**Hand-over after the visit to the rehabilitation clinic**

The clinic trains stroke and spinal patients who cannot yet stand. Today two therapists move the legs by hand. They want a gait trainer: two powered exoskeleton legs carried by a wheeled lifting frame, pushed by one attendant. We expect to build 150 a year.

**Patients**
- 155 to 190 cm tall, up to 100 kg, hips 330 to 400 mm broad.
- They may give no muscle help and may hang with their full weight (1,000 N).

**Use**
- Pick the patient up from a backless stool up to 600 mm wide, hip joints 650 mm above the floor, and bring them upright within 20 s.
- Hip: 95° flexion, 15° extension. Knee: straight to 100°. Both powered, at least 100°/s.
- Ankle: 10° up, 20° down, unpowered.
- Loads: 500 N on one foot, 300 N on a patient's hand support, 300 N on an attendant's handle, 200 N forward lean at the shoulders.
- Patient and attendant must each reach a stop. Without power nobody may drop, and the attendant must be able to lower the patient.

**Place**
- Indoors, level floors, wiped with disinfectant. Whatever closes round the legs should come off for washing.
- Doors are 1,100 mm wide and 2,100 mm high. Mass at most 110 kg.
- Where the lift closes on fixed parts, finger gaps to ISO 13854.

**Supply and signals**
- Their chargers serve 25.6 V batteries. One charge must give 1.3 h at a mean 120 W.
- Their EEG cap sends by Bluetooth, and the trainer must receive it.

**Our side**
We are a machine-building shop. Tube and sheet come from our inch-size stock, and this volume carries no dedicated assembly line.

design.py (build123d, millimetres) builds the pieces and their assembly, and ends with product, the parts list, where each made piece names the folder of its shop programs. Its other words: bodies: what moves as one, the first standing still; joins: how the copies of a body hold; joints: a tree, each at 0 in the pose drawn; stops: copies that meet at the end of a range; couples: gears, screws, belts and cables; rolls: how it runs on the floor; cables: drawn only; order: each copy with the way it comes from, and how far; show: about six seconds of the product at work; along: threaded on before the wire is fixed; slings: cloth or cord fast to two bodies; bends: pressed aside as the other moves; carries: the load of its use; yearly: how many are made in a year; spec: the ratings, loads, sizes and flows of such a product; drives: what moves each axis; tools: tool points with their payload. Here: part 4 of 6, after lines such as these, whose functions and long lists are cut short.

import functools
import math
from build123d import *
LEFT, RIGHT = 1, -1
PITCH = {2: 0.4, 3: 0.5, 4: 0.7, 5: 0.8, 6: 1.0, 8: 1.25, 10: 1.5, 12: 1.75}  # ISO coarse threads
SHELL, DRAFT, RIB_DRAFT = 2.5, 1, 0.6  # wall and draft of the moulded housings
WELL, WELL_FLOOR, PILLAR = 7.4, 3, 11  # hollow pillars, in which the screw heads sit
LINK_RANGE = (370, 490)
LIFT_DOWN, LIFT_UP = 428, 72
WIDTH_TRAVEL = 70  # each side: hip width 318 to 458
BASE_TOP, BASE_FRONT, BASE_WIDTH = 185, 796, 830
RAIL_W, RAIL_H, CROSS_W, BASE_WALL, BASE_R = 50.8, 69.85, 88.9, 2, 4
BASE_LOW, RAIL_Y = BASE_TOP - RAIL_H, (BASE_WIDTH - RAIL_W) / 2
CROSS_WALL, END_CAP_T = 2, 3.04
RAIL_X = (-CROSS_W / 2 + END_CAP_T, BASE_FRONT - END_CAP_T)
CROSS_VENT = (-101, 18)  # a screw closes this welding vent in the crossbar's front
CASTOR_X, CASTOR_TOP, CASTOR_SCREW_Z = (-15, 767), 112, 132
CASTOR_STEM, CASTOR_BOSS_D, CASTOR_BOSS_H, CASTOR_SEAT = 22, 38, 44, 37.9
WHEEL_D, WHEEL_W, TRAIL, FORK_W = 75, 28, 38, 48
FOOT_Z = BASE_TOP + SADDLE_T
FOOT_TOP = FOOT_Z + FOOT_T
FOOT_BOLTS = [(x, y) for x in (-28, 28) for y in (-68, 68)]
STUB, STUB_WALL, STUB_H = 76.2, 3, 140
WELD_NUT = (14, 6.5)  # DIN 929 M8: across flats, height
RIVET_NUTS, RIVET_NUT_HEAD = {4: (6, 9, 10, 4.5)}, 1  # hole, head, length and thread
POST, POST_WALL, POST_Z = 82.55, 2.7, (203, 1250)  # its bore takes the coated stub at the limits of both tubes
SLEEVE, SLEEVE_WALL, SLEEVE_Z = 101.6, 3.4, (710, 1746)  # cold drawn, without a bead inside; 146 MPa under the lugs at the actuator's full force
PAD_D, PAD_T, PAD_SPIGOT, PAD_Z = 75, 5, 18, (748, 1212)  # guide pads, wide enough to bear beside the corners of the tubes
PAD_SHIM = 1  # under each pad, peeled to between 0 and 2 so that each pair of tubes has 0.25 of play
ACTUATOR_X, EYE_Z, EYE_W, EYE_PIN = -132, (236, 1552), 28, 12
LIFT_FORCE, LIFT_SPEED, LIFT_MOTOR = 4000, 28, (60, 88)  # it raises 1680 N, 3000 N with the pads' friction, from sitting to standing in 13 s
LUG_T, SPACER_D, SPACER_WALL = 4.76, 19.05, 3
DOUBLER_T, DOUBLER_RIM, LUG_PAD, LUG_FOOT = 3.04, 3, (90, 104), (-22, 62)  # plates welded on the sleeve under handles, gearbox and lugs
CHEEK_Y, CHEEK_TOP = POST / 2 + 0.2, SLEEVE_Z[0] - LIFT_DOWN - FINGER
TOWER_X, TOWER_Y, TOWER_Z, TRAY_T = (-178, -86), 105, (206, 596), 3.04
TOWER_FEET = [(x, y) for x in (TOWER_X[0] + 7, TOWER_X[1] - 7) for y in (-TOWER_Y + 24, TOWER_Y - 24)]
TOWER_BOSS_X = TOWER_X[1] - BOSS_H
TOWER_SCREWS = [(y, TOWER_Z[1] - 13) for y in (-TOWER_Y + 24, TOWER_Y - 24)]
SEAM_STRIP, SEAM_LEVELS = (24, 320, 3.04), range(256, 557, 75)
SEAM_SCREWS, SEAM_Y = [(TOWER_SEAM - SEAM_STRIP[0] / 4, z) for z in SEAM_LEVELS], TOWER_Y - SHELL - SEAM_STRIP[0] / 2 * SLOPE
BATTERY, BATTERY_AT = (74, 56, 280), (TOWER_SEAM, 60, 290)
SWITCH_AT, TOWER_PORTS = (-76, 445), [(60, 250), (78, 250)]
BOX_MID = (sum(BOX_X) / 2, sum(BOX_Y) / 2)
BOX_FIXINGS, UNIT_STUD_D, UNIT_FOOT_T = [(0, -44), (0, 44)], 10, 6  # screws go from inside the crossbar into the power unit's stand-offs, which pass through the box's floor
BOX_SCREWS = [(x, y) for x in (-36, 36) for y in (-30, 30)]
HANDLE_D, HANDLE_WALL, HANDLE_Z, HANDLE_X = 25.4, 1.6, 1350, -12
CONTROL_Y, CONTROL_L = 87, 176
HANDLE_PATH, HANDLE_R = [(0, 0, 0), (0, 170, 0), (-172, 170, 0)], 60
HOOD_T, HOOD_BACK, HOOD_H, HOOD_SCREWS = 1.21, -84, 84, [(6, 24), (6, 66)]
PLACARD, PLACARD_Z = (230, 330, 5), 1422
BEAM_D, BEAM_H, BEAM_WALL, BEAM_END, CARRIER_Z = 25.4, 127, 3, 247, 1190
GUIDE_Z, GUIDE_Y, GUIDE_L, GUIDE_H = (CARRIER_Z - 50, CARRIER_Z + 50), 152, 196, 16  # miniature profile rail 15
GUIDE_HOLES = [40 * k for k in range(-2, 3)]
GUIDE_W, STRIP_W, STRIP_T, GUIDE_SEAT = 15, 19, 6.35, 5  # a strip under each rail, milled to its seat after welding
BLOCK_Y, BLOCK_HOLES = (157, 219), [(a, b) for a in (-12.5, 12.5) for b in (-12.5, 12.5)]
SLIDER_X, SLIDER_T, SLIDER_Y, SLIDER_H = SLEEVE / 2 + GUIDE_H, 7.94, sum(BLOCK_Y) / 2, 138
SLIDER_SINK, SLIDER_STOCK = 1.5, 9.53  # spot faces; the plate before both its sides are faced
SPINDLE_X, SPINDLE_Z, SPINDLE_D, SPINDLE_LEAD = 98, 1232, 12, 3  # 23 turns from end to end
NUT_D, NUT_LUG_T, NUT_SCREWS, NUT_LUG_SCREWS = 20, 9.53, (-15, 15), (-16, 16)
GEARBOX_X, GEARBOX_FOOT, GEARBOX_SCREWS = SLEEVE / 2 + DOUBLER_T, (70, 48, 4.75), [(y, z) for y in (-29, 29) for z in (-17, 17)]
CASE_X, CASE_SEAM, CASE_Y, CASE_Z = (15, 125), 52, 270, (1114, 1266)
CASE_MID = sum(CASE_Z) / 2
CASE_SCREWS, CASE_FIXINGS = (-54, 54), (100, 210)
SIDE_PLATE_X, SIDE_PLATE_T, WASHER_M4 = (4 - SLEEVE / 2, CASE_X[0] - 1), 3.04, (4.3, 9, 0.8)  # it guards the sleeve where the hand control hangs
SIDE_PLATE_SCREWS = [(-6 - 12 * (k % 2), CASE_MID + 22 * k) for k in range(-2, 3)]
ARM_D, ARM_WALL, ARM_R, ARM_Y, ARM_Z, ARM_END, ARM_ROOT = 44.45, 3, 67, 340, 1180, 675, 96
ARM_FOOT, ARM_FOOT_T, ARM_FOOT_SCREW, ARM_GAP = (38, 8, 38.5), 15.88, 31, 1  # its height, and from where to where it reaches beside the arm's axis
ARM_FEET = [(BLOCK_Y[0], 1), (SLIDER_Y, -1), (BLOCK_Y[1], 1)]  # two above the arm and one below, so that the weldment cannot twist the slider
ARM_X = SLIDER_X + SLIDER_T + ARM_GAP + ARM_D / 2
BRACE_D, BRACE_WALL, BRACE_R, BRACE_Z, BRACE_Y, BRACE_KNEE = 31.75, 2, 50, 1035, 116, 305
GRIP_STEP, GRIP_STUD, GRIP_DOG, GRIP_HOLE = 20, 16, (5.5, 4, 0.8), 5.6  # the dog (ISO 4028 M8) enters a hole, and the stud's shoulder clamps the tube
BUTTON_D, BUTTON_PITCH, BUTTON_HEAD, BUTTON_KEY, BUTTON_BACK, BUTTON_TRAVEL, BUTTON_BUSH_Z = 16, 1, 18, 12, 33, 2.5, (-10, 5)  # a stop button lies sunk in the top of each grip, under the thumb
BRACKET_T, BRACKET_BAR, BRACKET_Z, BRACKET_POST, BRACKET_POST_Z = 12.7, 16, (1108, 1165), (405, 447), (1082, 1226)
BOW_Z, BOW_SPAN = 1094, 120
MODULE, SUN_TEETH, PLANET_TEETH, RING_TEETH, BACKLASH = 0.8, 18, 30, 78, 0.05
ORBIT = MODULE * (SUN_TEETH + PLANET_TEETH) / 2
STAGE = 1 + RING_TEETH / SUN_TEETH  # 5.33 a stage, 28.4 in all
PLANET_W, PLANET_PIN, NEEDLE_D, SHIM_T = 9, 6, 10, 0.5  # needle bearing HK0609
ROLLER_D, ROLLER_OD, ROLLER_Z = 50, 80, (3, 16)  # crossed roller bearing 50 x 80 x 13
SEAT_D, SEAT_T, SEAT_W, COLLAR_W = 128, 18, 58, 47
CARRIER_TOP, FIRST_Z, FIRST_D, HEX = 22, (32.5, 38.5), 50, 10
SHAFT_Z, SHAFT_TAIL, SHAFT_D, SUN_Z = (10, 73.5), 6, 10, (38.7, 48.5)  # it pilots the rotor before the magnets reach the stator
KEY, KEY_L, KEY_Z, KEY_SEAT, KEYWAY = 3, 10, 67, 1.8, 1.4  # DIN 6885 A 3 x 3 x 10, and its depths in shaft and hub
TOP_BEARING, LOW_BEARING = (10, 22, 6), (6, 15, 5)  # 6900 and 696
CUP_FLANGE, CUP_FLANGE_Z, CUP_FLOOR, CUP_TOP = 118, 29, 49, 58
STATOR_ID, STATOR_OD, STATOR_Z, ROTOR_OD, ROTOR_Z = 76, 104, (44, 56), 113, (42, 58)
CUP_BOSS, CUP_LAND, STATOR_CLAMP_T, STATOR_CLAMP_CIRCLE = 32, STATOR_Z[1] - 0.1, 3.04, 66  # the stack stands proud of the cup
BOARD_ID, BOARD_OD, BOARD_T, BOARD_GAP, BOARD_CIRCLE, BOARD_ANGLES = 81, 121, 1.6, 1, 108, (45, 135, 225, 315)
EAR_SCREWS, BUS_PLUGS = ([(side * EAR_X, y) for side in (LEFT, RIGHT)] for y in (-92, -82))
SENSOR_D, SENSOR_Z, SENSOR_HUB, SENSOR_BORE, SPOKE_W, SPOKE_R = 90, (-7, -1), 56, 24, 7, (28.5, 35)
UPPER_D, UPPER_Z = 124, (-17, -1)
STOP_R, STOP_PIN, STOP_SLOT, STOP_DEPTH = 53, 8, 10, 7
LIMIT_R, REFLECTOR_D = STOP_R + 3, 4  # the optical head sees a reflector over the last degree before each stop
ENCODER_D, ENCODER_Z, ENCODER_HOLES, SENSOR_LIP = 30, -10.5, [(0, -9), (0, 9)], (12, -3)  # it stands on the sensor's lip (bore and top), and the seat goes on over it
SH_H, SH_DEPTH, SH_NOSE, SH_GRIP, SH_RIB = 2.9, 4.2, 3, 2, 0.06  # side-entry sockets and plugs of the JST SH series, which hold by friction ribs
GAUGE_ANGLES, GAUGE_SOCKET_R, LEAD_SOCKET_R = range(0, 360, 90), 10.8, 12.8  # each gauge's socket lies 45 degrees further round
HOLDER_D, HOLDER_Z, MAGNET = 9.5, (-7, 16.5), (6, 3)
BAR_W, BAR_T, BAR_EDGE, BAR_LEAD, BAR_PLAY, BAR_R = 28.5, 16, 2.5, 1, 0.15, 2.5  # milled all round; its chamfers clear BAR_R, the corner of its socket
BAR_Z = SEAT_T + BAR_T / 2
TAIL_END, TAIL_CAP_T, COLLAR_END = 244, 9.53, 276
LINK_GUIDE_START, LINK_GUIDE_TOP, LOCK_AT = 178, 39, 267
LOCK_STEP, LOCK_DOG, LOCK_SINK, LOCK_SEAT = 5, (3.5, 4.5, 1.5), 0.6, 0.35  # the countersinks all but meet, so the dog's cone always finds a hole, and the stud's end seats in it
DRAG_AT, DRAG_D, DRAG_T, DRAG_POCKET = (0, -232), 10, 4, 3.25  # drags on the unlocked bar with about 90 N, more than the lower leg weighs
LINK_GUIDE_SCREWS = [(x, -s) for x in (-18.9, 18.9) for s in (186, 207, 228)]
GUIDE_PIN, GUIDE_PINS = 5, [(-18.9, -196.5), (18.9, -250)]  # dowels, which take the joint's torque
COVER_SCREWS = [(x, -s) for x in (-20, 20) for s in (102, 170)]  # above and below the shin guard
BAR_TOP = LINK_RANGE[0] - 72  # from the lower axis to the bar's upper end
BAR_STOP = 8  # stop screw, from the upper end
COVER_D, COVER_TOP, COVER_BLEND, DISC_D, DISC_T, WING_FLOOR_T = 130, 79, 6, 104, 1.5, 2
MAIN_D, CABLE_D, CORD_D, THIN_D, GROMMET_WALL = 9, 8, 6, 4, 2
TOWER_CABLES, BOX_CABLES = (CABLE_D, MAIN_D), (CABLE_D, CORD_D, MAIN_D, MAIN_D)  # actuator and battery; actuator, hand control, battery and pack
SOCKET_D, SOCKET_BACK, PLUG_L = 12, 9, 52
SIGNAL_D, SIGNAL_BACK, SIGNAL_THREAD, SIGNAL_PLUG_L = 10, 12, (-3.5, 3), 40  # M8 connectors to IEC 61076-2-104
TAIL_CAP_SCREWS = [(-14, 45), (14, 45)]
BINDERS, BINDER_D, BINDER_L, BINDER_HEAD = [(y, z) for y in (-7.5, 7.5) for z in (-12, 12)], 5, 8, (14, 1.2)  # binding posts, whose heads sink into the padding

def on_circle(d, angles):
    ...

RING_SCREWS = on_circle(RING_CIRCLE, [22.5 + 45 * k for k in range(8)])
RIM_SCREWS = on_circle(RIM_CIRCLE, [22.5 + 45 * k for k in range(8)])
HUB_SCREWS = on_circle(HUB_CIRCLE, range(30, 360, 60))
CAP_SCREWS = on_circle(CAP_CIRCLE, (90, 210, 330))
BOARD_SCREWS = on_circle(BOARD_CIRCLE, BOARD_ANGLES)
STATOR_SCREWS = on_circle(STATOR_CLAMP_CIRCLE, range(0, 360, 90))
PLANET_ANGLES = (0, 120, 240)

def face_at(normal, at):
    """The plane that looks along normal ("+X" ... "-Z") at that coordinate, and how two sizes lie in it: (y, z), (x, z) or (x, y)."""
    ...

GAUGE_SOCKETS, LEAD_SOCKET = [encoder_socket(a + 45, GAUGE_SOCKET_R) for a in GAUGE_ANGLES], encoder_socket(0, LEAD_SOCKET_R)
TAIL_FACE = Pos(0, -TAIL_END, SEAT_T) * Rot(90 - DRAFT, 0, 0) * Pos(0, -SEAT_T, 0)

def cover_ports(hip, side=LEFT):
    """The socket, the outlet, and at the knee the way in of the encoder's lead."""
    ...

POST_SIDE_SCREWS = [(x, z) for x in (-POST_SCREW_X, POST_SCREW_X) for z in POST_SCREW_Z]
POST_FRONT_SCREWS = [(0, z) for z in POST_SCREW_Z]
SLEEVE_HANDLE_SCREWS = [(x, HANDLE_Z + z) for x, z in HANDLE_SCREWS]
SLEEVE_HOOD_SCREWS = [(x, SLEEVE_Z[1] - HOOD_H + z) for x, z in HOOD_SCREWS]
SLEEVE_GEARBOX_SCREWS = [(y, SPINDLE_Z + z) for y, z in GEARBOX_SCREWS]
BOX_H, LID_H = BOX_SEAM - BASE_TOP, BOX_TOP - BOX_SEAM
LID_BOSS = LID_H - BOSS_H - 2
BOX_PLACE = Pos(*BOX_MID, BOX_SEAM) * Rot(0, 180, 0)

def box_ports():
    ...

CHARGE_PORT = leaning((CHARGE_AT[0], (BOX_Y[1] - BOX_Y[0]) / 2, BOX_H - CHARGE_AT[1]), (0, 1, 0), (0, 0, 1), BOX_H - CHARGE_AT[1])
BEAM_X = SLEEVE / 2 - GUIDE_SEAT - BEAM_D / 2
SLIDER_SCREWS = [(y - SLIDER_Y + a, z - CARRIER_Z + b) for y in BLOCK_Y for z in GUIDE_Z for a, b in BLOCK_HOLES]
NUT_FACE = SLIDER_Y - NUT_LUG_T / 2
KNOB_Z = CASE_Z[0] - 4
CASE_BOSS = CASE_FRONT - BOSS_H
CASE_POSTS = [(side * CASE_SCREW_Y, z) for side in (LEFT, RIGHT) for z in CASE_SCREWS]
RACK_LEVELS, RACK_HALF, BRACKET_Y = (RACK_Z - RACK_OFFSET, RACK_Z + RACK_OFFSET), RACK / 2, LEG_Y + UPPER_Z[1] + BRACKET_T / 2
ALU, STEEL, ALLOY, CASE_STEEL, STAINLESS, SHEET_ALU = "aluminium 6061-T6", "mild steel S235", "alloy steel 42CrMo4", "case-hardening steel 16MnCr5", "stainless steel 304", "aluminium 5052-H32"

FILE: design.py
WHITE, BLACK, ANODISED, CLOTH = "white paint", "#1b1c1f paint", "black anodised", "#141418 fabric"
MADE = {
    (STEEL, WHITE): ["Rail", "Crossbar", "Rail cap", "Castor boss", "Crush tube", "Saddle", "Column foot", "Stub", "Cheek", "Tray", "Lug", "Lug pad", "Handle pad", "Gearbox pad", "Handle", "Handle plate", "Beam cap", "Nut lug", "Arm", "Arm foot", "Left brace", "Right brace"],
    ("structural steel S355", WHITE): ["Sleeve", "Beam", "Rail strip", "Slider"],
    (STEEL, "light grey paint"): ["Hood"],
    (STAINLESS, "stainless steel"): ["Post", "Post shim", "Grip tube", "Hoop", "Eye spacer"],
    (ALU, BLACK): ["Hip link seat", "Knee link seat", "Hip seat", "Knee seat", "Ankle block", "Foot bracket", "Arm clamp", "Hip bracket"],
    (ALU, ANODISED): ["Encoder cap", "Link guide", "Thigh bar", "Shank bar", "Grip sleeve", "Rest plate", "Back plate", "Pack beam", "Shin guard", "Thigh shell", "Button bush"],
    (ALU, "aluminium"): ["Stator cup", "Stator clamp", "Rotor bell", "Tail cap", "Pack plate", "Rest frame", "Belt plate", "Seam strip"],
    (ALU, "grey anodised"): ["Side plate"],
    (SHEET_ALU, ANODISED): ["Foot plate", "Heel cup", "Ankle cover"],
    (ALLOY, "steel"): ["Ring gear", "Output carrier", "First carrier"],
    (ALLOY, "zinc steel"): ["Torque sensor"],
    (ALLOY, "blackened steel"): ["Ankle pin"],
    (CASE_STEEL, "ground steel"): ["Planet", "Second sun", "Main shaft"],
    ("brass C360", "brass"): ["Magnet holder"],
    ("acetal (POM)", "#e4dcc4 plastic"): ["Guide pad"],
    ("ABS", "white plastic"): ["Hip wing floor", "Knee wing floor", "Left hip cover", "Right hip cover", "Left knee cover", "Right knee cover", "Tower front", "Tower back", "Power box", "Power lid", "Carrier back", "Carrier front", "Pack shell"],
    ("acrylic", "#d4d5da plastic"): ["Face disc"],
    ("acrylic", "#6c6870 plastic"): ["Pack panel"],
    ("acrylic", "white plastic"): ["Placard"],
    ("rubber", "black rubber"): ["Tread"],
    ("silicone", "#8fa3b5 plastic"): ["Thermal pad"],
    ("foam", "#33363b plastic"): ["Forearm pad"],
    ("foam", CLOTH): ["Back pad", "Lumbar cushion"],
    ("fabric", CLOTH): ["Thigh cuff", "Shank cuff", "Seat strap", "Left leg loop", "Right leg loop", "Seat pad", "Sling wing", "Wing strap", "Link strap", "Instep strap", "Waist belt", "Belt strap", "Shoulder strap"],
    ("FR4", "green plastic"): ["Drive board"],
}
PIECES = {name: {"folder": name.lower().replace(" ", "_"), "material": material, "finish": finish} for (material, finish), names in MADE.items() for name in names}


def bought(unit, **parts):
    """The parts of one bought unit, each with its material, finish, grams and, if any, threads."""
    for name, (material, finish, grams, *threads) in parts.items():
        PIECES[name.replace("_", " ")] = {"bought": unit, "material": material, "finish": finish, "grams": grams, **({"threads": threads} if threads else {})}

def thread(d, start, end, male=False, pitch=None):
    return {"male": male, "d": d, "pitch": pitch or PITCH[d], "from": list(start), "to": list(end)}


bought("medical swivel castor 75 x 28, plain stem 22, total and directional lock, 80 kg", Castor_stem=("steel", "zinc steel", 210), Castor_fork=("pa6", "#ecebe6 plastic", 260), Brake_pedal=("pa6", "#1e88d2 plastic", 6),
       Steering_pedal=("pa6", "#e2c522 plastic", 6), Castor_wheel=("pa6", "#ecebe6 plastic", 95), Castor_tyre=("tpu", "dark grey rubber", 25))
bought(f"electric linear actuator for lifting columns 24 V 13 A, {LIFT_FORCE} N, {LIFT_SPEED} mm/s, stroke 500, push only, with wrap-spring brake, safety nut, manual emergency lowering, end switches and Hall encoder",
       Actuator_body=("aluminium and steel", "black paint", 3200), Actuator_rod=("steel", "chrome", 1100), Actuator_head=("zinc", "black paint", 220))
bought("battery pack LiFePO4 25.6 V 7.2 Ah, 40 A and 70 A for 3 s, with protection board, thermistor and a 30 A slow fuse on its terminal", Battery=("pvc", "blue plastic", 1762))
bought("battery main switch 48 V 50 A, panel hole 22", Main_switch=("pa6", "#c9cacc plastic", 55, thread(22, (0, 0, 0), (0, 0, -14), True, 1.5)), Switch_lever=("pa6", "black plastic", 25), Switch_nut=("pa6", "black plastic", 1.2, thread(22, (0, 0, 0), (0, 0, 5.5), False, 1.5)))
bought("power unit 24 V 40 A, 70 A peak, with output fuses, charger input, two-channel stop relay, lift bridge 15 A with a current limit, and regeneration clamp",
       Power_unit=("aluminium", "aluminium", 380, *(thread(5, (*p, -SHELL), (*p, UNIT_FOOT_T)) for p in BOX_FIXINGS)))
bought("hand control for linear actuators, two keys and a latching stop key with 2 NC contacts, with hook and coiled cord", Hand_control=("abs", "black plastic", 120))
bought("gait computer 24 V 8 W with two CAN ports, fused leg outputs and Bluetooth receiver for the EEG cap", Gait_computer=("abs", "dark grey plastic", 260))
bought("low emergency stop button for a 22 mm hole, latching, 2 NC 3 A", Emergency_stop_body=("pa6", "black plastic", 42, thread(22, (0, 0, 0), (0, 0, -14), True, 1.5)), Emergency_stop_head=("pa6", "red plastic", 9),
       Emergency_stop_nut=("pa6", "grey plastic", 1.2, thread(22, (0, 0, 0), (0, 0, 5.5), False, 1.5)))
bought("profile rail and carriage miniature 15, long, 196 long, 6.37 kN", Profile_rail=("bearing steel", "ground steel", 208), Rail_carriage=("bearing steel", "ground steel", 92, *(thread(3, (*p, GUIDE_H), (*p, GUIDE_H - 4.5)) for p in BLOCK_HOLES)))
bought("bevel gearbox 1 to 1 with a self-locking left and right lead screw Tr12x3 and two bronze nuts", Width_gearbox=("aluminium", "aluminium", 330), Width_screw=("steel", "steel", 420),
       Width_nut=("bronze", "bronze", 70, *(thread(4, (x, 0, 0), (x, 0, -6)) for x in NUT_SCREWS)), Bevel_shaft=("steel", "steel", 55, thread(6, (0, 0, KNOB_Z - SPINDLE_Z), (0, 0, KNOB_Z - SPINDLE_Z - 11), True)))
bought("rack set module 2: two racks 20 x 20 x 330 and a pinion of 12 teeth", Rack=("steel", "blackened steel", 930, thread(5, (RACK_HALF, 0, BRACKET_T / 2), (RACK_HALF - 13, 0, BRACKET_T / 2))), Pinion=("steel", "blackened steel", 48))
bought("star knob 40, M6 threaded bush, DIN 6336", Width_knob=("pa6", "black plastic", 18, thread(6, (0, 0, 0), (0, 0, 12))))
bought("star knob 25, M5 x 10 hardened stud with a cone-tipped dog 3.5, DIN 6336", Length_knob=("pa6", "black plastic", 8, thread(5, (0, 0, 0), (0, 0, -10), True)))
bought("star knob 32, M8 x 16 stud with dog point 5.5", Grip_knob=("pa6", "black plastic", 18, thread(8, (0, 0, 0), (0, 0, -GRIP_STUD), True)))
bought("bow handle 120, M5", Bow_handle=("aluminium", "grey paint", 80, *(thread(5, (0, 0, z), (-14, 0, z)) for z in (0, BOW_SPAN))))
bought("rubber grip for 25.4 tube, open at its end", Rubber_grip=("rubber", "black rubber", 60))
bought("panel push button 16 mm, momentary, raised, 2 NC 3 A", Grip_stop_body=("stainless steel", "blackened steel", 14, thread(BUTTON_D, (0, 0, 0), (0, 0, -15), True, BUTTON_PITCH)), Grip_stop_head=("pa6", "red plastic", 1.2))
bought("black nylon cable tie 3.6 wide, closed and trimmed", Cable_tie=("pa6", "black plastic", 0.5))
bought("ribbed end plug for square tube 101.6", Sleeve_plug=("ldpe", "black plastic", 45))
bought("ribbed end plug for round tube 25.4", Handle_plug=("ldpe", "white plastic", 4))
bought("ratchet buckle for 22 mm ladder strap, sew-on, 1 kN", Buckle=("pa6", "black plastic", 9))
for use, length, grams in (("Cuff", 140, 12), ("Instep", 210, 19), ("Belt", 360, 32), ("Left_shoulder", 320, 29), ("Right_shoulder", 320, 29)):
    bought(f"toothed ladder strap 22 x 4, cut to {length}", **{f"{use}_ladder": ("tpu", "black plastic", grams)})
bought("self-locking harness adjuster clip for 50 mm webbing, 15 kN", Adjuster=("steel", "blackened steel", 60))
bought("ladder lock for 38 mm webbing, sew-on, acetal", Ladder_lock=("pom", "black plastic", 5))
bought("binding post M4, barrel 5 x 8, head 14", Binding_post=("stainless steel", "stainless steel", 1.8, thread(4, (0, 0, BINDER_HEAD[1] + BINDER_L), (0, 0, 0.8))))
bought("keyed circular plug and panel socket M12, 2 power pins 16 A and 4 signal pins", Panel_socket=("brass", "nickel", 12, thread(SOCKET_D, (0, 0, 0), (0, 0, -SOCKET_BACK), True, 1), thread(SOCKET_D, (0, 0, 3), (0, 0, 11), True, 1)),
       Socket_nut=("brass", "nickel", 2.4, thread(SOCKET_D, (0, 0, 0), (0, 0, 3), False, 1)), Cable_plug=("tpu", "black plastic", 14, thread(SOCKET_D, (0, 0, 3), (0, 0, 11), False, 1)))
bought("keyed circular panel socket M8 A, 4 pins, 30 V, 3 A", Signal_socket=("brass", "nickel", 6.3, thread(SIGNAL_D, (0, 0, 0), (0, 0, -SIGNAL_BACK), True, 0.75), thread(8, *((0, 0, z) for z in SIGNAL_THREAD), False, 1)),
       Signal_socket_nut=("brass", "nickel", 1.6, thread(SIGNAL_D, (0, 0, 0), (0, 0, SIGNAL_D / 4), False, 0.75)))
bought("keyed circular cable plug M8 A, 4 pins, straight, 30 V, 3 A", Signal_plug=("pa6", "black plastic", 6, thread(8, *((0, 0, z) for z in SIGNAL_THREAD), True, 1)))
bought("screw-on dust cap for a circular socket M12", Socket_cap=("tpu", "black plastic", 2, thread(SOCKET_D, (0, 0, 3), (0, 0, 11), False, 1)))
for size, grams in ((MAIN_D, 1.2), (CABLE_D, 1), (CORD_D, 0.8), (THIN_D, 0.6)):
    bought(f"rubber cord grip grommet for {size} mm cable", **{f"Grommet_{size}": ("rubber", "black rubber", grams)})
bought("wide washer 5.3 x 15 x 1, zinc steel", Wide_washer=("steel", "zinc steel", 1.2))
bought("large or penny washer ISO7093 M6, 18 x 1.6, zinc steel", Ankle_washer=("mild steel", "zinc steel", 2.8))
bought("hexagon weld nut M8, DIN 929, plain steel", Weld_nut=("mild steel", "steel", 6, thread(8, (0, 0, 0), (0, 0, WELD_NUT[1]))))
for size, (_, _, length, threaded) in RIVET_NUTS.items():
    bought(f"blind rivet nut M{size}, flat head, sheet 0.5-3, steel", **{f"Rivet_nut_M{size}": ("zinc steel", "zinc steel", 0.38 * size, thread(size, (0, 0, threaded - length), (0, 0, -length)))})
bought("frameless outer-rotor torque motor 113 x 12, bore 76, 24 V, 1.8 N m, 4 N m peak, Hall sensors", Stator=("electrical steel and copper", "copper", 400), Rotor_ring=("steel and NdFeB", "steel", 165))
bought("sealed crossed roller bearing 50 x 80 x 13, static 20.9 kN, 672 N m", Crossed_roller_outer_ring=("bearing steel", "ground steel", 157), Crossed_roller_inner_ring=("bearing steel", "ground steel", 113))
bought("drawn cup needle bearing HK0609, 6 x 10 x 9", Needle_bearing=("bearing steel", "bright steel", 2.5))
bought("plain bush 6 x 7 x 15, plastic with solid lubricant", Sun_bush=("filled pa6 with solid lubricant", "dark grey plastic", 0.22))
bought("hardened and ground dowel pin 6 h6 x 20, steel", Output_planet_pin=("hardened steel, 60 HRC", "ground steel", 4.4))
bought("hardened and ground dowel pin 6 h6 x 16, steel", Dowel_pin=("hardened steel, 60 HRC", "ground steel", 3.6))
bought("hardened dowel pin 5 m6 x 16, steel, ISO 8734", Guide_pin=("hardened steel, 60 HRC", "ground steel", 2.5))
bought("hardened dowel pin 8 m6 x 20, steel, ISO 8734", Stop_pin=("hardened steel, 60 HRC", "ground steel", 7.9))
bought("shim ring 6 x 12 x 0.5, DIN 988", Planet_shim=("spring steel", "steel", 0.3))
bought("spacer ring 3.2 x 6 x 1, brass", Board_spacer=("brass", "brass", 0.2))
bought("spacer 3.2 x 6 x 12, aluminium", Ear_spacer=("aluminium", "aluminium", 0.65))
bought("precision shim 70 x 79.8, from a set of 0.2 to 0.45", Outer_shim=("spring steel", "steel", 2.7))
bought("precision shim 50.2 x 56, from a set of 0.2 to 0.45", Inner_shim=("spring steel", "steel", 1.1))
bought("laminated polyester shim 18.5 x 72 x 2, peels in steps of 0.05", Pad_shim=("pet", "#d9d4c0 plastic", 5))
bought("parallel key A 3 x 3 x 10, DIN 6885", Rotor_key=("steel C45", "steel", 0.66))
bought("polyurethane disc 10 x 4, 80 Shore A", Drag_pad=("rubber", "#d9b021 rubber", 0.4))
bought("neutral-cure silicone sealant, round a lead", Lead_seal=("silicone", "black rubber", 0.35))
bought("neutral-cure silicone sealant", Blind_seal=("silicone", "black rubber", 0.5))
bought("multi-turn absolute magnetic encoder 17 bit with strain gauge amplifier, CAN with a 120 ohm terminator, 30 mm, on two stand-offs, with five JST SH sockets", Encoder=("FR4", "green plastic", 5))
bought("neodymium disc magnet 6 x 3, magnetised across its diameter", Encoder_magnet=("NdFeB", "nickel", 0.64))
bought("keyed crimp plug JST SH, 3 pins, 1 A, for 0.03 to 0.08 mm2", Gauge_plug=("pbt", "white plastic", 0.05))
bought("keyed crimp plug JST SH, 4 pins, 1 A, for 0.03 to 0.08 mm2", Encoder_plug=("pbt", "white plastic", 0.06))
bought("encapsulated foil strain gauge for shear, two grids at 45 degrees, half bridge 350 ohm, with leads", Strain_gauge=("polyimide", "#c8862a plastic", 0.006))
bought("reflective optical sensor 6 mm, 5 V, spot 1 mm", Optical_limit_head=("pbt", "black plastic", 2))
bought("self-adhesive reflector dot 4 mm", Reflector=("pet", "chrome", 0.005))
bought("pressure sensor insole 225 x 90 with heel and toe cells, 3.3 V", Sensor_insole=("rubber", "black rubber", 70))
bought("flanged plain bush 12 x 14 x 12, flange 20, plastic", Ankle_bush=("filled pa6 with solid lubricant", "dark grey plastic", 0.9))
bought("shoulder screw 8 x 16, M6, ISO 7379, 12.9", Pinion_axle=("alloy steel 12.9", "blackened steel", 13, thread(6, (0, 0, 0), (0, 0, -10), True)))
bought("polyurethane spring element 12 x 32, 80 Shore A", Ankle_spring=("rubber", "#d9b021 rubber", 4))
PIECES.update({"Top bearing outer ring": {"bought": "BEARING 6900"}, "Top bearing inner ring": {"bought": "BEARING 6900"}, "Low bearing outer ring": {"bought": "BEARING 696"}, "Low bearing inner ring": {"bought": "BEARING 696"},
               "Lock nut M5": {"bought": "ISO7040 M5"}, "Lock nut M10": {"bought": "ISO7040 M10"}, "Lock nut M12": {"bought": "ISO7040 M12"}, "Washer M10": {"bought": "ISO7089 M10"}, "Washer M4": {"bought": "ISO7089 M4"}})

# ================================================================ where each copy goes
PLACES, BODIES, JOINS, JOINTS, COUPLES, STOPS, DRIVES, BENDS, SLINGS, TOOLS, CABLES, WHEELS = {}, {"base": []}, [], [], [], [], [], [], [], [], [], []
# Cap screws are of class 12.9 and button screws of 10.9. Each one in a tapped hole is set with medium thread lock, except where it passes through ABS.
SCREW_NAMES = {"ISO4762": "Cap screw M", "ISO7380": "Button screw M", "ISO10642": "Countersunk screw M", "ISO4026": "Set screw M", "ISO4017": "Hexagon bolt M", "TAPPING": "Tapping screw "}
WORLD = Location()
X, Y, Z = Vector(1, 0, 0), Vector(0, 1, 0), Vector(0, 0, 1)
HAND = {LEFT: "left", RIGHT: "right"}


def point(frame, *p):
    return [round(v, 3) for v in (frame * Pos(*p)).position]


def way(frame, v):
    return [round(c, 6) for c in (frame * Pos(Vector(v))).position - frame.position]


def axes(origin, x, z):
    return Plane(origin=origin, x_dir=x, z_dir=z).location


def put(piece, body, place):
    PLACES.setdefault(piece, []).append(place)
    BODIES.setdefault(body, []).append(f"{piece}-{len(PLACES[piece])}")
    return BODIES[body][-1]


def join(how, to, *copies):
    JOINS.extend([copy, to, how] for copy in copies)


class Group:
    """Steps of assembly; ways are given in the group's frame."""

    def __init__(self, name, frame=WORLD):
        self.name, self.frame, self.steps = name, frame, []

    def step(self, copies, come=None, travel=60, path=None):
        copies = [copies] if isinstance(copies, str) else copies
        how = {"path": [way(self.frame, v) for v in path]} if path else {"from": way(self.frame, come), "travel": travel} if come else {}
        self.steps.append({"put": copies, **how})
        return copies

    def fit(self, piece, body, place=WORLD, come=None, travel=60, path=None):
        return self.step(put(piece, body, self.frame * place), come, travel, path)[0]

    def fit_all(self, piece, body, places, come, travel=60):
        return self.step([put(piece, body, self.frame * place) for place in places], come, travel)

    def form(self, piece, body, place, how):
        """What is poured or threaded where it lies."""
        copy = put(piece, body, self.frame * place)
        self.steps.append({"put": [copy], "in_place": how})
        return copy

    def take(self, group, come=None, travel=60, path=None):
        self.steps.append({"group": group.name, "steps": group.steps})
        self.step("@" + group.name, come, travel, path)

    def screws(self, kind, d, length, body, normal, at, points, frame=WORLD, travel=None, aside=None):
        """Screws whose heads bear on the face that looks along normal; aside is where they come from, if not along their axis."""
        piece = f"{SCREW_NAMES[kind]}{d}x{length}"
        PIECES[piece] = {"bought": f"{kind} {'' if kind == 'TAPPING' else 'M'}{d}x{length}", **({"finish": "zinc steel"} if kind == "ISO7380" else {})}
        places = [frame * face_at(normal, at)(*p) for p in points]
        out, travel = Vector(way(places[0], Z)), travel or length + 12
        return self.step([put(piece, body, self.frame * place) for place in places], out, travel, aside and [out * travel, aside])

    def grommets(self, cable_d, wall, body, *places):
        join("press", wall, *self.fit_all(f"Grommet {cable_d}", body, places, Vector(way(places[0], Z)), 15))

    def rivet_nuts(self, d, wall, body, normal, at, points, frame=WORLD):
        places = [frame * face_at(normal, at)(*p) for p in points]
        join("crimp", wall, *self.fit_all(f"Rivet nut M{d}", body, places, Vector(way(places[0], Z)), 20))

    def ratchet(self, ladder, root, end, body, place):
        """A ladder strap sewn to root, and the buckle that takes it sewn to end."""
        out = Vector(way(place, Z))
        join("sew", root, self.fit(ladder, body, place * Rot(90, 0, 0), out, 60))
        join("sew", end, self.fit("Buckle", body, place, out, 30))

    def socket(self, body, place, *way_out, mate="Cable plug"):
        """A panel socket with its nut behind the wall, and its plug or cap."""
        out = Vector(way(place, Z))
        self.fit("Panel socket", body, place, out, 15)
        self.fit("Socket nut", body, place * Pos(0, 0, -SHELL - SOCKET_D / 4), path=[-out * (SOCKET_BACK - SHELL + 0.5), *way_out])
        self.fit(mate, body, place, out, 15)

    def signal_socket(self, body, place, *way_out):
        out = Vector(way(place, Z))
        self.fit("Signal socket", body, place, out, 20)
        self.fit("Signal socket nut", body, place * Pos(0, 0, -SHELL - SIGNAL_D / 4), path=[-out * (SIGNAL_BACK - SHELL + 0.5), *way_out])

    def plug_in(self, piece, unit, body, mouth):
        """A small plug is laid before its socket and pushed home."""
        join("press", unit, self.fit(piece, body, mouth, path=[Vector(way(mouth, X)) * (SH_NOSE + 0.2), -Z * 15]))


def hinge(name, on, moves, at, axis, **more):
    JOINTS.append({"name": name, "type": "hinge", "on": on, "moves": moves, "at": list(at), "axis": list(axis), **more})


def slide(name, on, moves, at, axis, span, **more):
    JOINTS.append({"name": name, "type": "slide", "on": on, "moves": moves, "at": list(at), "axis": list(axis), "range": list(span), **more})


def stops(joint, span, *pairs):
    STOPS.extend({"joint": joint, "at": at, "between": list(pair)} for at, pair in zip(span, (pairs * 2)[:2]))


def cable(d, *through, finish="black rubber"):
    """through: body, frame, point and direction in that frame."""
    CABLES.append({"d": d, "finish": finish, "through": [[body, point(frame, *p), way(frame, Vector(v).normalized())] for body, frame, p, v in through]})


robot = Group("robot")


def build_base():
    middle = BASE_TOP - RAIL_H / 2
    bar = robot.fit("Crossbar", "base", Pos(0, 0, middle))
    join("weld", bar, *robot.fit_all("Crush tube", "base", [Pos(x, y, BASE_LOW) for x, y in FOOT_BOLTS], Z, 90))
    join("weld", bar, robot.fit("Saddle", "base", Pos(0, 0, BASE_TOP) * Rot(90, 0, 0), Z, 90))
    bosses = {}
    for side in (LEFT, RIGHT):
        rail = robot.fit("Rail", "base", Pos(0, side * RAIL_Y, middle), Y * side)
        join("weld", bar, rail)
        for x in CASTOR_X:
            bosses[x, side] = robot.fit("Castor boss", "base", Pos(x, side * RAIL_Y, CASTOR_TOP), -Z)
            join("weld", rail, bosses[x, side])
        for x, out in zip(RAIL_X, (-X, X)):
            join("weld", rail, robot.fit("Rail cap", "base", axes((x, side * RAIL_Y, middle), Y, out), out, 20))
    for (x, side), boss in bosses.items():
        name, at = f"{'front' if x > 0 else 'rear'} {HAND[side]} castor", Pos(x, side * RAIL_Y, 0)
        axle = at * Pos(-TRAIL, 0, WHEEL_D / 2) * Rot(90, 0, 0)
        parts = [put("Castor stem", "base", at), put("Castor fork", name, at), put("Castor wheel", name + " wheel", axle), put("Castor tyre", name + " wheel", axle)]
        for pedal, y in (("Brake pedal", -9), ("Steering pedal", 9)):  # the pedals are drawn released and fast to the fork
            parts.append(put(pedal, name, at * Pos(0, y, CASTOR_TOP - 16)))
        robot.step(parts, -Z)
        for normal, out in (("+Y", 1), ("-Y", -1)):
            if x > 0 or out == side:  # at the rear, the crossbar covers the inner hole
                robot.screws("ISO4026", 8, 8, "base", normal, side * RAIL_Y + out * (CASTOR_STEM / 2 + 8), [(x, CASTOR_SCREW_Z)])
        hinge(name + " swivel", "base", name, point(at, 0, 0, CASTOR_TOP - 8), Z)
        hinge(name + " wheel", name, name + " wheel", point(axle, 0, 0, 0), Y)
        WHEELS.append([name + " wheel", parts[3]])

    foot = Group("column foot")
    stub = foot.fit("Stub", "base")
    for normal, out, points in (("-Y", Y, POST_SIDE_SCREWS), ("+Y", -Y, POST_SIDE_SCREWS), ("-X", X, POST_FRONT_SCREWS)):
        inside = face_at(normal, (STUB / 2 - STUB_WALL) * (out.X + out.Y))
        join("weld", stub, *foot.step([put("Weld nut", "base", inside(*p)) for p in points], path=[-out * 10, -Z * 90]))
    plate = foot.fit("Column foot", "base", Pos(0, 0, FOOT_Z), -Z)
    join("weld", plate, stub)
    cheeks = [foot.fit("Cheek", "base", Pos(0, y, 0) * Rot(90, 0, 0), Z, 160) for y in (CHEEK_Y + LUG_T, -CHEEK_Y)]
    join("weld", plate, *cheeks)
    join("weld", foot.fit("Tray", "base", Pos(0, 0, TOWER_Z[0] - TRAY_T), -Z), *cheeks)
    for out in (X, Y, -X, -Y):
        join("glue", stub, foot.fit("Post shim", "base", axes(out * STUB / 2, Z.cross(out), out), Z, 150))
    robot.take(foot, Z)
    robot.screws("ISO4017", 10, 100, "base", "+Z", FOOT_TOP, FOOT_BOLTS)
    robot.fit_all("Washer M10", "base", [Pos(x, y, BASE_LOW - 2) for x, y in FOOT_BOLTS], -Z, 30)
    robot.fit_all("Lock nut M10", "base", [Pos(x, y, BASE_LOW - 2) * Rot(180, 0, 0) for x, y in FOOT_BOLTS], -Z, 30)

    box = Pos(*BOX_MID, BASE_TOP)
    case = Group("power box")
    wall = case.fit("Power box", "base", BOX_PLACE)
    for port, d in zip(box_ports(), BOX_CABLES):
        case.grommets(d, wall, "base", BOX_PLACE * port)
    case.socket("base", BOX_PLACE * CHARGE_PORT, Z * 100, mate="Socket cap")
    case.fit("Power unit", "base", box * Pos(0, 0, SHELL), Z, 110)
    case.fit("Power lid", "base", box * Pos(0, 0, BOX_H), Z)
    case.screws("TAPPING", 3.5, 16, "base", "-Z", BOX_H + LID_BOSS - WELL_FLOOR, BOX_SCREWS, box, 120)
    robot.take(case, Z)
    robot.screws("ISO4762", 5, 10, "base", "-Z", -CROSS_WALL, BOX_FIXINGS, box, 85)
    robot.rivet_nuts(4, bar, "base", "+X", CROSS_W / 2, [CROSS_VENT], Pos(0, 0, middle))
    robot.screws("ISO7380", 4, 12, "base", "+X", CROSS_W / 2 + RIVET_NUT_HEAD, [CROSS_VENT], Pos(0, 0, middle))


def build_column():
    """The actuator, the tall housing, and the post with its sleeve."""
    at = Pos(ACTUATOR_X, 0, 0)
    body, rod, head = robot.step([put("Actuator body", "base", at), put("Actuator rod", "lift", at), put("Actuator head", "lift", at)], -X, 80)
    robot.fit_all("Eye spacer", "base", [axes((ACTUATOR_X, side * (EYE_W / 2 + 0.05), EYE_Z[0]), X, Y * side) for side in (LEFT, RIGHT)], -X, 50)
    robot.screws("ISO4762", 12, 110, "base", "-Y", -CHEEK_Y - LUG_T, [(ACTUATOR_X, EYE_Z[0])])
    robot.fit("Lock nut M12", "base", axes((ACTUATOR_X, CHEEK_Y + LUG_T, EYE_Z[0]), X, Y), Y, 30)
    front = Group("tall housing front")
    wall = front.fit("Tower front", "base")
    for port, d in zip(TOWER_PORTS, TOWER_CABLES):
        front.grommets(d, wall, "base", face_at("+X", TOWER_X[1])(*port))
    switch = axes((TOWER_X[1], *SWITCH_AT), Y, X)
    contacts, lever = front.step([put("Main switch", "base", switch), put("Switch lever", "switch lever", switch)], X)
    hinge("main switch", "base", "switch lever", point(switch, 0, 0, 6), -X, range=[0, 90], holds_by=[lever, contacts])
    front.fit("Switch nut", "base", switch * Pos(0, 0, -SHELL - 5.5), -X, 40)
    front.fit("Battery", "base", Pos(*BATTERY_AT), -X, 80)
    for side in (LEFT, RIGHT):
        join("glue", wall, front.fit("Seam strip", "base", Pos(0, side * (SEAM_Y - SEAM_STRIP[2] / 2), 0) * Rot(90, 0, 0), -X, 30))
    robot.take(front, path=[Z * 140, X * 140])
    robot.fit("Tower back", "base", WORLD, -X, 100)
    robot.screws("TAPPING", 3.5, 16, "base", "-X", TOWER_BOSS_X - WELL_FLOOR, TOWER_SCREWS, travel=90)
    robot.screws("TAPPING", 3.5, 16, "base", "-Z", TOWER_Z[0] - TRAY_T, TOWER_FEET)
    for side, normal in ((LEFT, "+Y"), (RIGHT, "-Y")):
        robot.screws("ISO7380", 3, 6, "base", normal, side * (TOWER_Y - 0.05), SEAM_SCREWS)

    column, inner = Group("column"), Group("post")
    sleeve = column.fit("Sleeve", "lift")
    pad = column.fit("Lug pad", "lift", axes((-SLEEVE / 2, 0, EYE_Z[1] + sum(LUG_FOOT) / 2), Y, -X), -X)
    join("weld", sleeve, pad, column.fit("Gearbox pad", "lift", axes((SLEEVE / 2, 0, SPINDLE_Z), Y, X), X))
    for side in (LEFT, RIGHT):
        beam = column.fit("Beam", "lift", Pos(BEAM_X, 0, CARRIER_Z) * Rot(90 - 90 * side, 0, 0), Y * side)
        join("weld", sleeve, beam, column.fit("Handle pad", "lift", axes((0, side * SLEEVE / 2, HANDLE_Z), X, Y * side), Y * side))
        join("weld", beam, column.fit("Beam cap", "lift", axes((BEAM_X, side * BEAM_END, CARRIER_Z), X, Y * side), Y * side))
        join("weld", beam, *column.fit_all("Rail strip", "lift", [axes((SLEEVE / 2 - GUIDE_SEAT, side * GUIDE_Y, z), Y, X) for z in GUIDE_Z], X))
        column.rivet_nuts(4, beam, "lift", "-X", BEAM_X - BEAM_D / 2, [(side * y, CARRIER_Z) for y in CASE_FIXINGS])
        join("weld", pad, column.fit("Lug", "lift", Pos(ACTUATOR_X, side * (EYE_W + LUG_T + 0.2) / 2 + LUG_T / 2, EYE_Z[1]) * Rot(90, 0, 0), -X))
    post = inner.fit("Post", "base")
    for out in (X, Y, -X, -Y):
        low, high = axes(out * (SLEEVE / 2 - SLEEVE_WALL) + Z * PAD_Z[0], Z, -out), axes(out * POST / 2 + Z * PAD_Z[1], Z, out)
        column.fit("Pad shim", "lift", low, path=[-out * 6, -Z * 90])
        join("press", sleeve, column.fit("Guide pad", "lift", low * Pos(0, 0, PAD_SHIM), path=[-out * 6, -Z * 90]))
        inner.fit("Pad shim", "base", high, out, 20)
        join("press", post, inner.fit("Guide pad", "base", high * Pos(0, 0, PAD_SHIM), out, 20))
    column.take(inner, Z, 1600)
    robot.take(column, path=[Z * 150, X * 200])
    for normal, out in (("+Y", 1), ("-Y", -1)):
        robot.screws("ISO7380", 8, 20, "base", normal, out * (CHEEK_Y + LUG_T), POST_SIDE_SCREWS[:2])
        robot.screws("ISO7380", 8, 16, "base", normal, out * POST / 2, POST_SIDE_SCREWS[2:])
    robot.screws("ISO7380", 8, 16, "base", "+X", POST / 2, POST_FRONT_SCREWS)
    outer, seat = EYE_W / 2 + 0.1 + LUG_T, SLEEVE / 2 + DOUBLER_T
    robot.screws("ISO4762", 12, 55, "lift", "-Y", -outer, [(ACTUATOR_X, EYE_Z[1])])
    robot.fit("Lock nut M12", "lift", axes((ACTUATOR_X, outer, EYE_Z[1]), X, Y), Y, 30)
    robot.fit("Hood", "lift", Pos(0, 0, SLEEVE_Z[1] - HOOD_H), -X, 90)
    for side, normal in ((LEFT, "+Y"), (RIGHT, "-Y")):
        robot.screws("ISO7380", 5, 12, "lift", normal, side * (SLEEVE / 2 + HOOD_T), SLEEVE_HOOD_SCREWS)
        robot.step([put("Lock nut M5", "lift", axes((x, side * (SLEEVE / 2 - SLEEVE_WALL), z), X, Y * -side)) for x, z in SLEEVE_HOOD_SCREWS], path=[Y * -side * 10, Z * 80])
        handle, root = Group(HAND[side] + " handle"), Pos(HANDLE_X, side * (seat + LUG_T), HANDLE_Z) * Rot(90 - 90 * side, 0, 0)
        plate = handle.fit("Handle plate", "lift", axes((0, side * seat, HANDLE_Z), X, Y * side))
        bar = handle.fit("Handle", "lift", root, Y * side)
        join("weld", plate, bar)
        join("press", bar, handle.fit("Handle plug", "lift", root * axes(HANDLE_PATH[-1], Y, -X), -X, 30))
        robot.take(handle, Y * side)
        robot.screws("ISO7380", 5, 10, "lift", normal, side * (seat + LUG_T), SLEEVE_HANDLE_SCREWS)
    join("press", sleeve, robot.fit("Sleeve plug", "lift", Pos(0, 0, SLEEVE_Z[1]), Z, 30))
    join("glue", sleeve, robot.fit("Placard", "lift", axes((SLEEVE / 2, 0, PLACARD_Z + PLACARD[1] / 2), Y, X), X))  # by foam tape, which is not drawn
    slide("lift", "base", "lift", (0, 0, sum(PAD_Z) / 2), Z, (-LIFT_DOWN, LIFT_UP))
    stops("lift", (-LIFT_DOWN, LIFT_UP), (rod, body))
    DRIVES.append({"joint": "lift", "by": [body, rod], "rated": LIFT_FORCE, "peak": LIFT_FORCE, "speed": LIFT_SPEED, "brake": True})


def build_carrier():
    """Profile rails, the width screw, the two arms and the housing."""
    at, nuts = Pos(SPINDLE_X, 0, SPINDLE_Z), {}
    box, screw, shaft = put("Width gearbox", "lift", at), put("Width screw", "width screw", at * Rot(90, 0, 0)), put("Bevel shaft", "width knob", Pos(SPINDLE_X, 0, SPINDLE_Z))
    for side in (LEFT, RIGHT):
        nuts[side] = put("Width nut", HAND[side] + " arm", axes((SPINDLE_X, side * NUT_FACE, SPINDLE_Z), X, Y * side))
        for z in GUIDE_Z:
            robot.fit("Profile rail", "lift", axes((SLEEVE / 2, side * GUIDE_Y, z), Y, X), X)
        robot.screws("ISO4762", 3, 16, "lift", "+X", SLEEVE / 2 + 5.5, [(side * (GUIDE_Y + y), z) for y in GUIDE_HOLES for z in GUIDE_Z])
    robot.step([box, screw, shaft, *nuts.values()], X)
    robot.screws("ISO7380", 5, 10, "lift", "+X", GEARBOX_X + GEARBOX_FOOT[2], SLEEVE_GEARBOX_SCREWS, travel=80)
    for side in (LEFT, RIGHT):
        body, arm, weldment = HAND[side] + " arm", Group(HAND[side] + " arm"), Group(HAND[side] + " arm weldment")
        tube_arm = weldment.fit("Arm", body, Pos(0, 0, ARM_Z) * Rot(90 - 90 * side, 0, 0))
        for y, up in ARM_FEET:
            join("weld", tube_arm, weldment.fit("Arm foot", body, Pos(ARM_X, side * y, ARM_Z) * Rot(90 * up, 0, 0), Z * up, 30))
        join("weld", tube_arm, weldment.fit(HAND[side].title() + " brace", body, Pos(0, 0, BRACE_Z), -Z))
        arm.fit("Slider", body, axes((SLIDER_X, side * SLIDER_Y, CARRIER_Z), Y, X))
        arm.fit("Nut lug", body, Pos(SPINDLE_X, side * SLIDER_Y, SPINDLE_Z) * Rot(90, 0, 0), X)
        arm.screws("ISO10642", 5, 16, body, "-X", SLIDER_X, [(side * SLIDER_Y, SPINDLE_Z + z) for z in NUT_LUG_SCREWS])
        arm.take(weldment, X)
        arm.screws("ISO4762", 8, 45, body, "+X", SLIDER_X + SLIDER_T + ARM_FOOT[0], [(side * y, ARM_Z + up * ARM_FOOT_SCREW) for y, up in ARM_FEET])
        arm.fit_all("Rail carriage", body, [axes((SLEEVE / 2, side * y, z), Y, X) for y in BLOCK_Y for z in GUIDE_Z], -X, 20)
        arm.screws("ISO4762", 3, 10, body, "+X", SLIDER_X + SLIDER_T - SLIDER_SINK, [(side * (SLIDER_Y + y), CARRIER_Z + z) for y, z in SLIDER_SCREWS])
        robot.take(arm, Y * side, 200)
        robot.screws("ISO4762", 4, 16, body, "+Y" if side == LEFT else "-Y", side * (SLIDER_Y + NUT_LUG_T / 2), [(SPINDLE_X + x, SPINDLE_Z) for x in NUT_SCREWS])
        robot.fit("Carrier back", "lift", axes((CASE_SEAM, 0, CASE_MID), Y * side, -X), -X, 110)
        robot.screws("ISO7380", 4, 16, "lift", "-X", CASE_X[0], [(side * y, CASE_MID) for y in CASE_FIXINGS])
        slide(HAND[side] + " hip width", "lift", body, (SLIDER_X, side * SLIDER_Y, CARRIER_Z), Y * side, (-WIDTH_TRAVEL, 0))
        stops(HAND[side] + " hip width", (-WIDTH_TRAVEL, 0), (nuts[side], screw))
        COUPLES.append({"follows": HAND[side] + " hip width", "drive": "width screw", "ratio": SPINDLE_LEAD / 360, "between": [nuts[side], screw], "unit": True})
    robot.fit("Carrier front", "lift", axes((CASE_SEAM, 0, CASE_MID), Y, X), X, 700)
    robot.screws("TAPPING", 3.5, 16, "lift", "-X", CASE_SEAM + CASE_BOSS - WELL_FLOOR, [(y, CASE_MID + z) for y, z in CASE_POSTS], travel=105)
    for side, normal in ((LEFT, "+Y"), (RIGHT, "-Y")):
        outer = SLEEVE / 2 + SIDE_PLATE_T
        robot.fit("Side plate", "lift", Pos(0, side * (outer - SIDE_PLATE_T / 2), 0) * Rot(90, 0, 0), Y * side, 20)
        robot.fit_all("Washer M4", "lift", [face_at(normal, side * outer)(*p) for p in SIDE_PLATE_SCREWS], Y * side, 20)
        robot.screws("ISO7380", 4, 6, "lift", normal, side * (outer + WASHER_M4[2]), SIDE_PLATE_SCREWS)
    join("rests", "Handle-1", robot.fit("Hand control", "lift", Pos(HANDLE_X, CONTROL_Y, HANDLE_Z), path=[Z * 18, -X * 50]))
    join("glue", shaft, robot.fit("Width knob", "width knob", Pos(SPINDLE_X, 0, KNOB_Z) * Rot(180, 0, 0), -Z, 30))  # strong thread lock, as it is turned both ways
    hinge("width knob", "lift", "width knob", (SPINDLE_X, 0, SPINDLE_Z - 17), Z, range=[-WIDTH_TRAVEL / SPINDLE_LEAD * 360, 0])
    hinge("width screw", "lift", "width screw", (SPINDLE_X, 0, SPINDLE_Z), Y)
    COUPLES.append({"follows": "width screw", "drive": "width knob", "ratio": 1, "between": [screw, shaft], "unit": True})


def planets(group, name, on, frame, z, ring_turn, drive, ratio, ring_gear, axis):
    """Three planets on their shims and needle bearings, turned to mesh with a ring that stands at ring_turn on their carrier."""
    seats = [frame * Rot(0, 0, angle) * Pos(ORBIT, 0, z) for angle in PLANET_ANGLES]
    group.fit_all("Planet shim", on, seats, Z, 45)
    wheels = []
    for letter, seat in zip("abc", seats):
        body, place = f"{name} {letter}", seat * Pos(0, 0, SHIM_T) * Rot(0, 0, 180 / PLANET_TEETH + ring_turn * RING_TEETH / PLANET_TEETH)
        wheel = Group(body, group.frame)
        wheels.append(wheel.fit("Planet", body, place))
        join("press", wheels[-1], wheel.fit("Needle bearing", body, place, Z, 15))
        group.take(wheel, Z, 45)
        hinge(body, on, body, point(group.frame * seat, 0, 0, PLANET_W / 2), axis)
        COUPLES.append({"follows": body, "drive": drive, "ratio": ratio, "between": [wheels[-1], ring_gear], "planet": True})
    return wheels

def build_module(side, joint, upper, lower, frame, angle, span):
    """One hip or knee. frame is the upper link's; hand is 1 if flexion turns the lower link about its +z."""
    name, hand = f"{HAND[side]} {joint}", side if joint == "knee" else -side
    turn, rotor, first = hand * angle, name + " rotor", name + " carrier"
    module, axis = Group(name, frame * Rot(0, 0, turn)), way(frame, Z * hand)
    held, carried, spun = Rot(0, 0, -turn), Rot(0, 0, -turn * STAGE), Rot(0, 0, -turn * STAGE**2)
    seat = module.fit(joint.title() + " link seat", lower)
    (x, y), = on_circle(2 * STOP_R, [90 - hand * sum(span) / 2])
    pin = module.fit("Stop pin", lower, Pos(x, y, -7), -Z, 30)
    join("press", seat, pin)
    join("glue", seat, module.fit("Optical limit head", lower, Pos(0, -LIMIT_R, 0), Z, 30))
    roller = module.frame * Pos(0, 0, ROLLER_Z[0])
    module.step([put("Crossed roller outer ring", lower, roller), put("Crossed roller inner ring", upper, roller)], Z, 30)
    module.fit("Outer shim", lower, Pos(0, 0, ROLLER_Z[1]), Z, 30)
    module.fit("Inner shim", upper, Pos(0, 0, ROLLER_Z[1]), Z, 30)

    output = Group(name + " output", module.frame)
    carrier = output.fit("Output carrier", upper, held)
    join("press", carrier, *output.fit_all("Output planet pin", upper, [held * Pos(x, y, CARRIER_TOP - 10) for x, y in on_circle(2 * ORBIT, PLANET_ANGLES)], Z, 30))
    join("press", carrier, *output.fit_all("Dowel pin", upper, [held * Pos(x, y, SENSOR_Z[0] + 1) for x, y in on_circle(2 * ORBIT, PLANET_ANGLES)], -Z, 20))
    low = module.frame * Pos(0, 0, CARRIER_TOP - LOW_BEARING[2])
    low_outer, low_inner = output.step([put("Low bearing outer ring", upper, low), put("Low bearing inner ring", rotor, low)], Z, 20)
    join("press", carrier, low_outer)
    module.take(output, Z, 40)
    module.fit("Ring gear", lower, WORLD, Z, 40)
    ring_gear = BODIES[lower][-1]
    second = planets(module, name + " second planet", upper, held, CARRIER_TOP, turn, name, RING_TEETH / PLANET_TEETH, ring_gear, axis)

    stage = Group(first, module.frame)
    disc = stage.fit("First carrier", first, carried)
    sun = stage.fit("Second sun", first, carried, -Z, 20)
    join("press", disc, sun, *stage.fit_all("Dowel pin", first, [carried * Pos(x, y, FIRST_Z[0]) for x, y in on_circle(2 * ORBIT, PLANET_ANGLES)], Z, 30))
    join("press", sun, stage.fit("Sun bush", first, carried * Pos(0, 0, CARRIER_TOP + 0.8), Z, 25))
    module.take(stage, Z, 40)
    shaft = module.fit("Main shaft", rotor, spun, Z, 50)
    join("glue", shaft, low_inner)
    wheels = planets(module, name + " first planet", first, carried, FIRST_Z[1], turn * STAGE, first, -RING_TEETH / PLANET_TEETH, ring_gear, axis)

    cup = module.fit("Stator cup", lower, WORLD, Z, 60)
    module.screws("ISO4762", 4, 16, lower, "+Z", CUP_FLANGE_Z - 4.5, RING_SCREWS, travel=50)
    top = module.frame * Pos(0, 0, CUP_TOP - TOP_BEARING[2])
    top_outer, top_inner = module.step([put("Top bearing outer ring", lower, top), put("Top bearing inner ring", rotor, top)], Z, 30)
    join("press", cup, top_outer)
    join("glue", shaft, top_inner)
    module.fit("Thermal pad", lower, Pos(0, 0, CUP_FLANGE_Z), Z)
    module.fit_all("Board spacer", lower, [Pos(x, y, CUP_FLANGE_Z) for x, y in BOARD_SCREWS], Z)
    module.fit_all("Ear spacer", lower, [Pos(x, y, SEAT_T) for x, y in EAR_SCREWS], Z)
    module.fit("Drive board", lower, Pos(0, 0, CUP_FLANGE_Z + BOARD_GAP), Z)
    module.screws("ISO4762", 3, 8, lower, "+Z", CUP_FLANGE_Z + BOARD_GAP + BOARD_T, BOARD_SCREWS, travel=50)
    module.screws("ISO4762", 3, 20, lower, "+Z", CUP_FLANGE_Z + BOARD_GAP + BOARD_T, EAR_SCREWS)
    stator = module.fit("Stator", lower, WORLD, Z, 40)
    module.fit("Stator clamp", lower, Pos(0, 0, STATOR_Z[1]), Z, 30)
    module.screws("ISO7380", 3, 8, lower, "+Z", STATOR_Z[1] + STATOR_CLAMP_T, STATOR_SCREWS)
    module.fit("Rotor key", rotor, spun, Vector(way(spun, X)), 10)
    motor = Group(rotor, module.frame)
    bell = motor.fit("Rotor bell", rotor, spun)
    magnets = motor.fit("Rotor ring", rotor, spun, -Z, 20)
    join("glue", bell, magnets)
    module.take(motor, Z, 40)
    module.screws("ISO4026", 4, 6, rotor, "+X", SHAFT_D / 2 - KEY_SEAT + KEY + 6, [(0, KEY_Z + 1)], spun)

    holder = module.fit("Magnet holder", rotor, spun, -Z, 30)
    join("glue", shaft, holder)
    join("glue", holder, module.fit("Encoder magnet", rotor, spun * Pos(0, 0, HOLDER_Z[0]), -Z, 10))
    sensor = module.fit("Torque sensor", upper, held, -Z, 30)
    join("glue", sensor, *module.fit_all("Strain gauge", upper, [held * Rot(0, 0, a) * Pos(sum(SPOKE_R) / 2, 0, SENSOR_Z[0] - 0.2) for a in GAUGE_ANGLES], -Z, 10))
    module.screws("ISO4762", 5, 10, upper, "-Z", SENSOR_Z[0] + 5.2, HUB_SCREWS, held)
    rearward = held * Rot(0, 0, 90 - 90 * side)
    encoder = module.fit("Encoder", upper, rearward, -Z, 20)
    module.screws("ISO4762", 2, 8, upper, "-Z", ENCODER_Z, ENCODER_HOLES, held)
    for socket in GAUGE_SOCKETS:
        module.plug_in("Gauge plug", encoder, upper, held * socket)
    inner = Group(name + " seat", module.frame)
    upper_seat_copy = inner.fit(joint.title() + " seat", upper, held)
    dots = on_circle(2 * LIMIT_R, [270 + hand * a for a in (span[0] - 1, span[1] + 1)])
    join("glue", upper_seat_copy, *inner.fit_all("Reflector", upper, [held * Pos(x, y, UPPER_Z[1]) for x, y in dots], Z, 10))
    module.take(inner, -Z, 60)
    module.screws("ISO4762", 5, 10, upper, "-Z", UPPER_Z[0] + 5.5, RIM_SCREWS, held)
    module.plug_in("Encoder plug", encoder, upper, rearward * LEAD_SOCKET)
    module.fit("Encoder cap", upper, held, -Z, 30)
    module.screws("ISO10642", 3, 8, upper, "-Z", UPPER_Z[0], CAP_SCREWS, held)
    for piece, out in (("Lead seal", side), ("Blind seal", -side)):
        join("glue", upper_seat_copy, module.form(piece, upper, held * Rot(0, 0, 90 - 90 * out), "poured"))

    centre, limits = point(frame, 0, 0, sum(ROLLER_Z) / 2), [a - angle for a in span]
    hinge(name, upper, lower, centre, axis, range=limits)
    hinge(first, lower, first, point(frame, 0, 0, FIRST_Z[0]), axis)
    hinge(rotor, lower, rotor, point(frame, 0, 0, CUP_TOP - 3), axis)
    COUPLES.append({"follows": first, "drive": name, "ratio": -STAGE, "between": [sun, second[0]], "planet": True})
    COUPLES.append({"follows": rotor, "drive": first, "ratio": STAGE, "between": [shaft, wheels[0]], "planet": True})
    stops(name, limits, (pin, upper_seat_copy))
    DRIVES.append({"joint": name, "by": [stator, magnets], "rated": 45, "peak": 100, "speed": 110})
    return module, seat


def build_link(module, side, name, seat, lower, bar_body, bar_piece, length, joint):
    """The telescopic bar with its guide and lock, and the cover over joint and link."""
    end, bar = Pos(0, -length, 0), Group(name + " bar", module.frame)
    slider = bar.fit(bar_piece, bar_body, end)
    stop, = bar.screws("ISO4762", 5, 12, bar_body, "-Z", SEAT_T, [(0, BAR_TOP - BAR_STOP)], end)
    join("press", seat, *module.fit_all("Guide pin", lower, [Pos(x, y, SEAT_T - 9) for x, y in GUIDE_PINS], Z, 20))
    module.fit("Drag pad", lower, Pos(*DRAG_AT, SEAT_T - DRAG_POCKET), Z, 20)
    module.take(bar, Z, 30)
    module.fit("Link guide", lower, WORLD, Z, 30)
    module.screws("ISO4762", 4, 30, lower, "+Z", LINK_GUIDE_TOP, LINK_GUIDE_SCREWS)
    cover = Group(name + " cover", module.frame)
    shell = cover.fit(f"{HAND[side].title()} {joint} cover", lower)
    join("glue", shell, cover.fit("Face disc", lower, Pos(0, 0, COVER_TOP - DISC_T), Z, 10))
    cover.fit("Tail cap", lower, TAIL_FACE, -Y, 20)
    cover.screws("ISO7380", 5, 20, lower, "+Z", TAIL_CAP_T, TAIL_CAP_SCREWS, TAIL_FACE)
    cover.step([put("Lock nut M5", lower, cover.frame * TAIL_FACE * Pos(*p, -SHELL) * Rot(180, 0, 0)) for p in TAIL_CAP_SCREWS], path=[Vector(way(TAIL_FACE, -Z)) * 10, -Z * 50])
    inlet, *others = cover_ports(joint == "hip", side)
    cover.socket(lower, inlet, X * -side * 4, -Z * 50)
    for port in others:
        cover.grommets(CABLE_D if joint == "hip" else THIN_D, shell, lower, port)
    join("glue", shell, cover.fit(joint.title() + " wing floor", lower, Pos(0, 0, SEAT_T - WING_FLOOR_T / 2) * Rot(0, 90 - 90 * side, 0) * Pos(0, 0, -WING_FLOOR_T / 2), -Z, 10))
    module.take(cover, Z, 80)
    module.screws("TAPPING", 4.2, 19, lower, "-Z", 12, COVER_SCREWS)
    lock, centre = name + " lock", point(module.frame, 0, -LOCK_AT, BAR_Z)
    knob = module.fit("Length knob", lock, axes((side * (BAR_W / 2 + 10 - LOCK_SEAT), -LOCK_AT, BAR_Z), Y, X * side), X * side, 30)
    span, undone = [a - length for a in LINK_RANGE], 16 * 360
    JOINTS.append({"name": lock, "type": "screw", "on": lower, "moves": lock, "at": centre, "axis": way(module.frame, X * side), "pitch": PITCH[5], "range": [0, undone], "comes_out": True})
    slide(name + " length", lower, bar_body, centre, way(module.frame, -Y), span, holds_by=[knob, slider], after={lock: undone})  # it locks in steps of 5
    stops(name + " length", span, (stop, seat))
    return shell
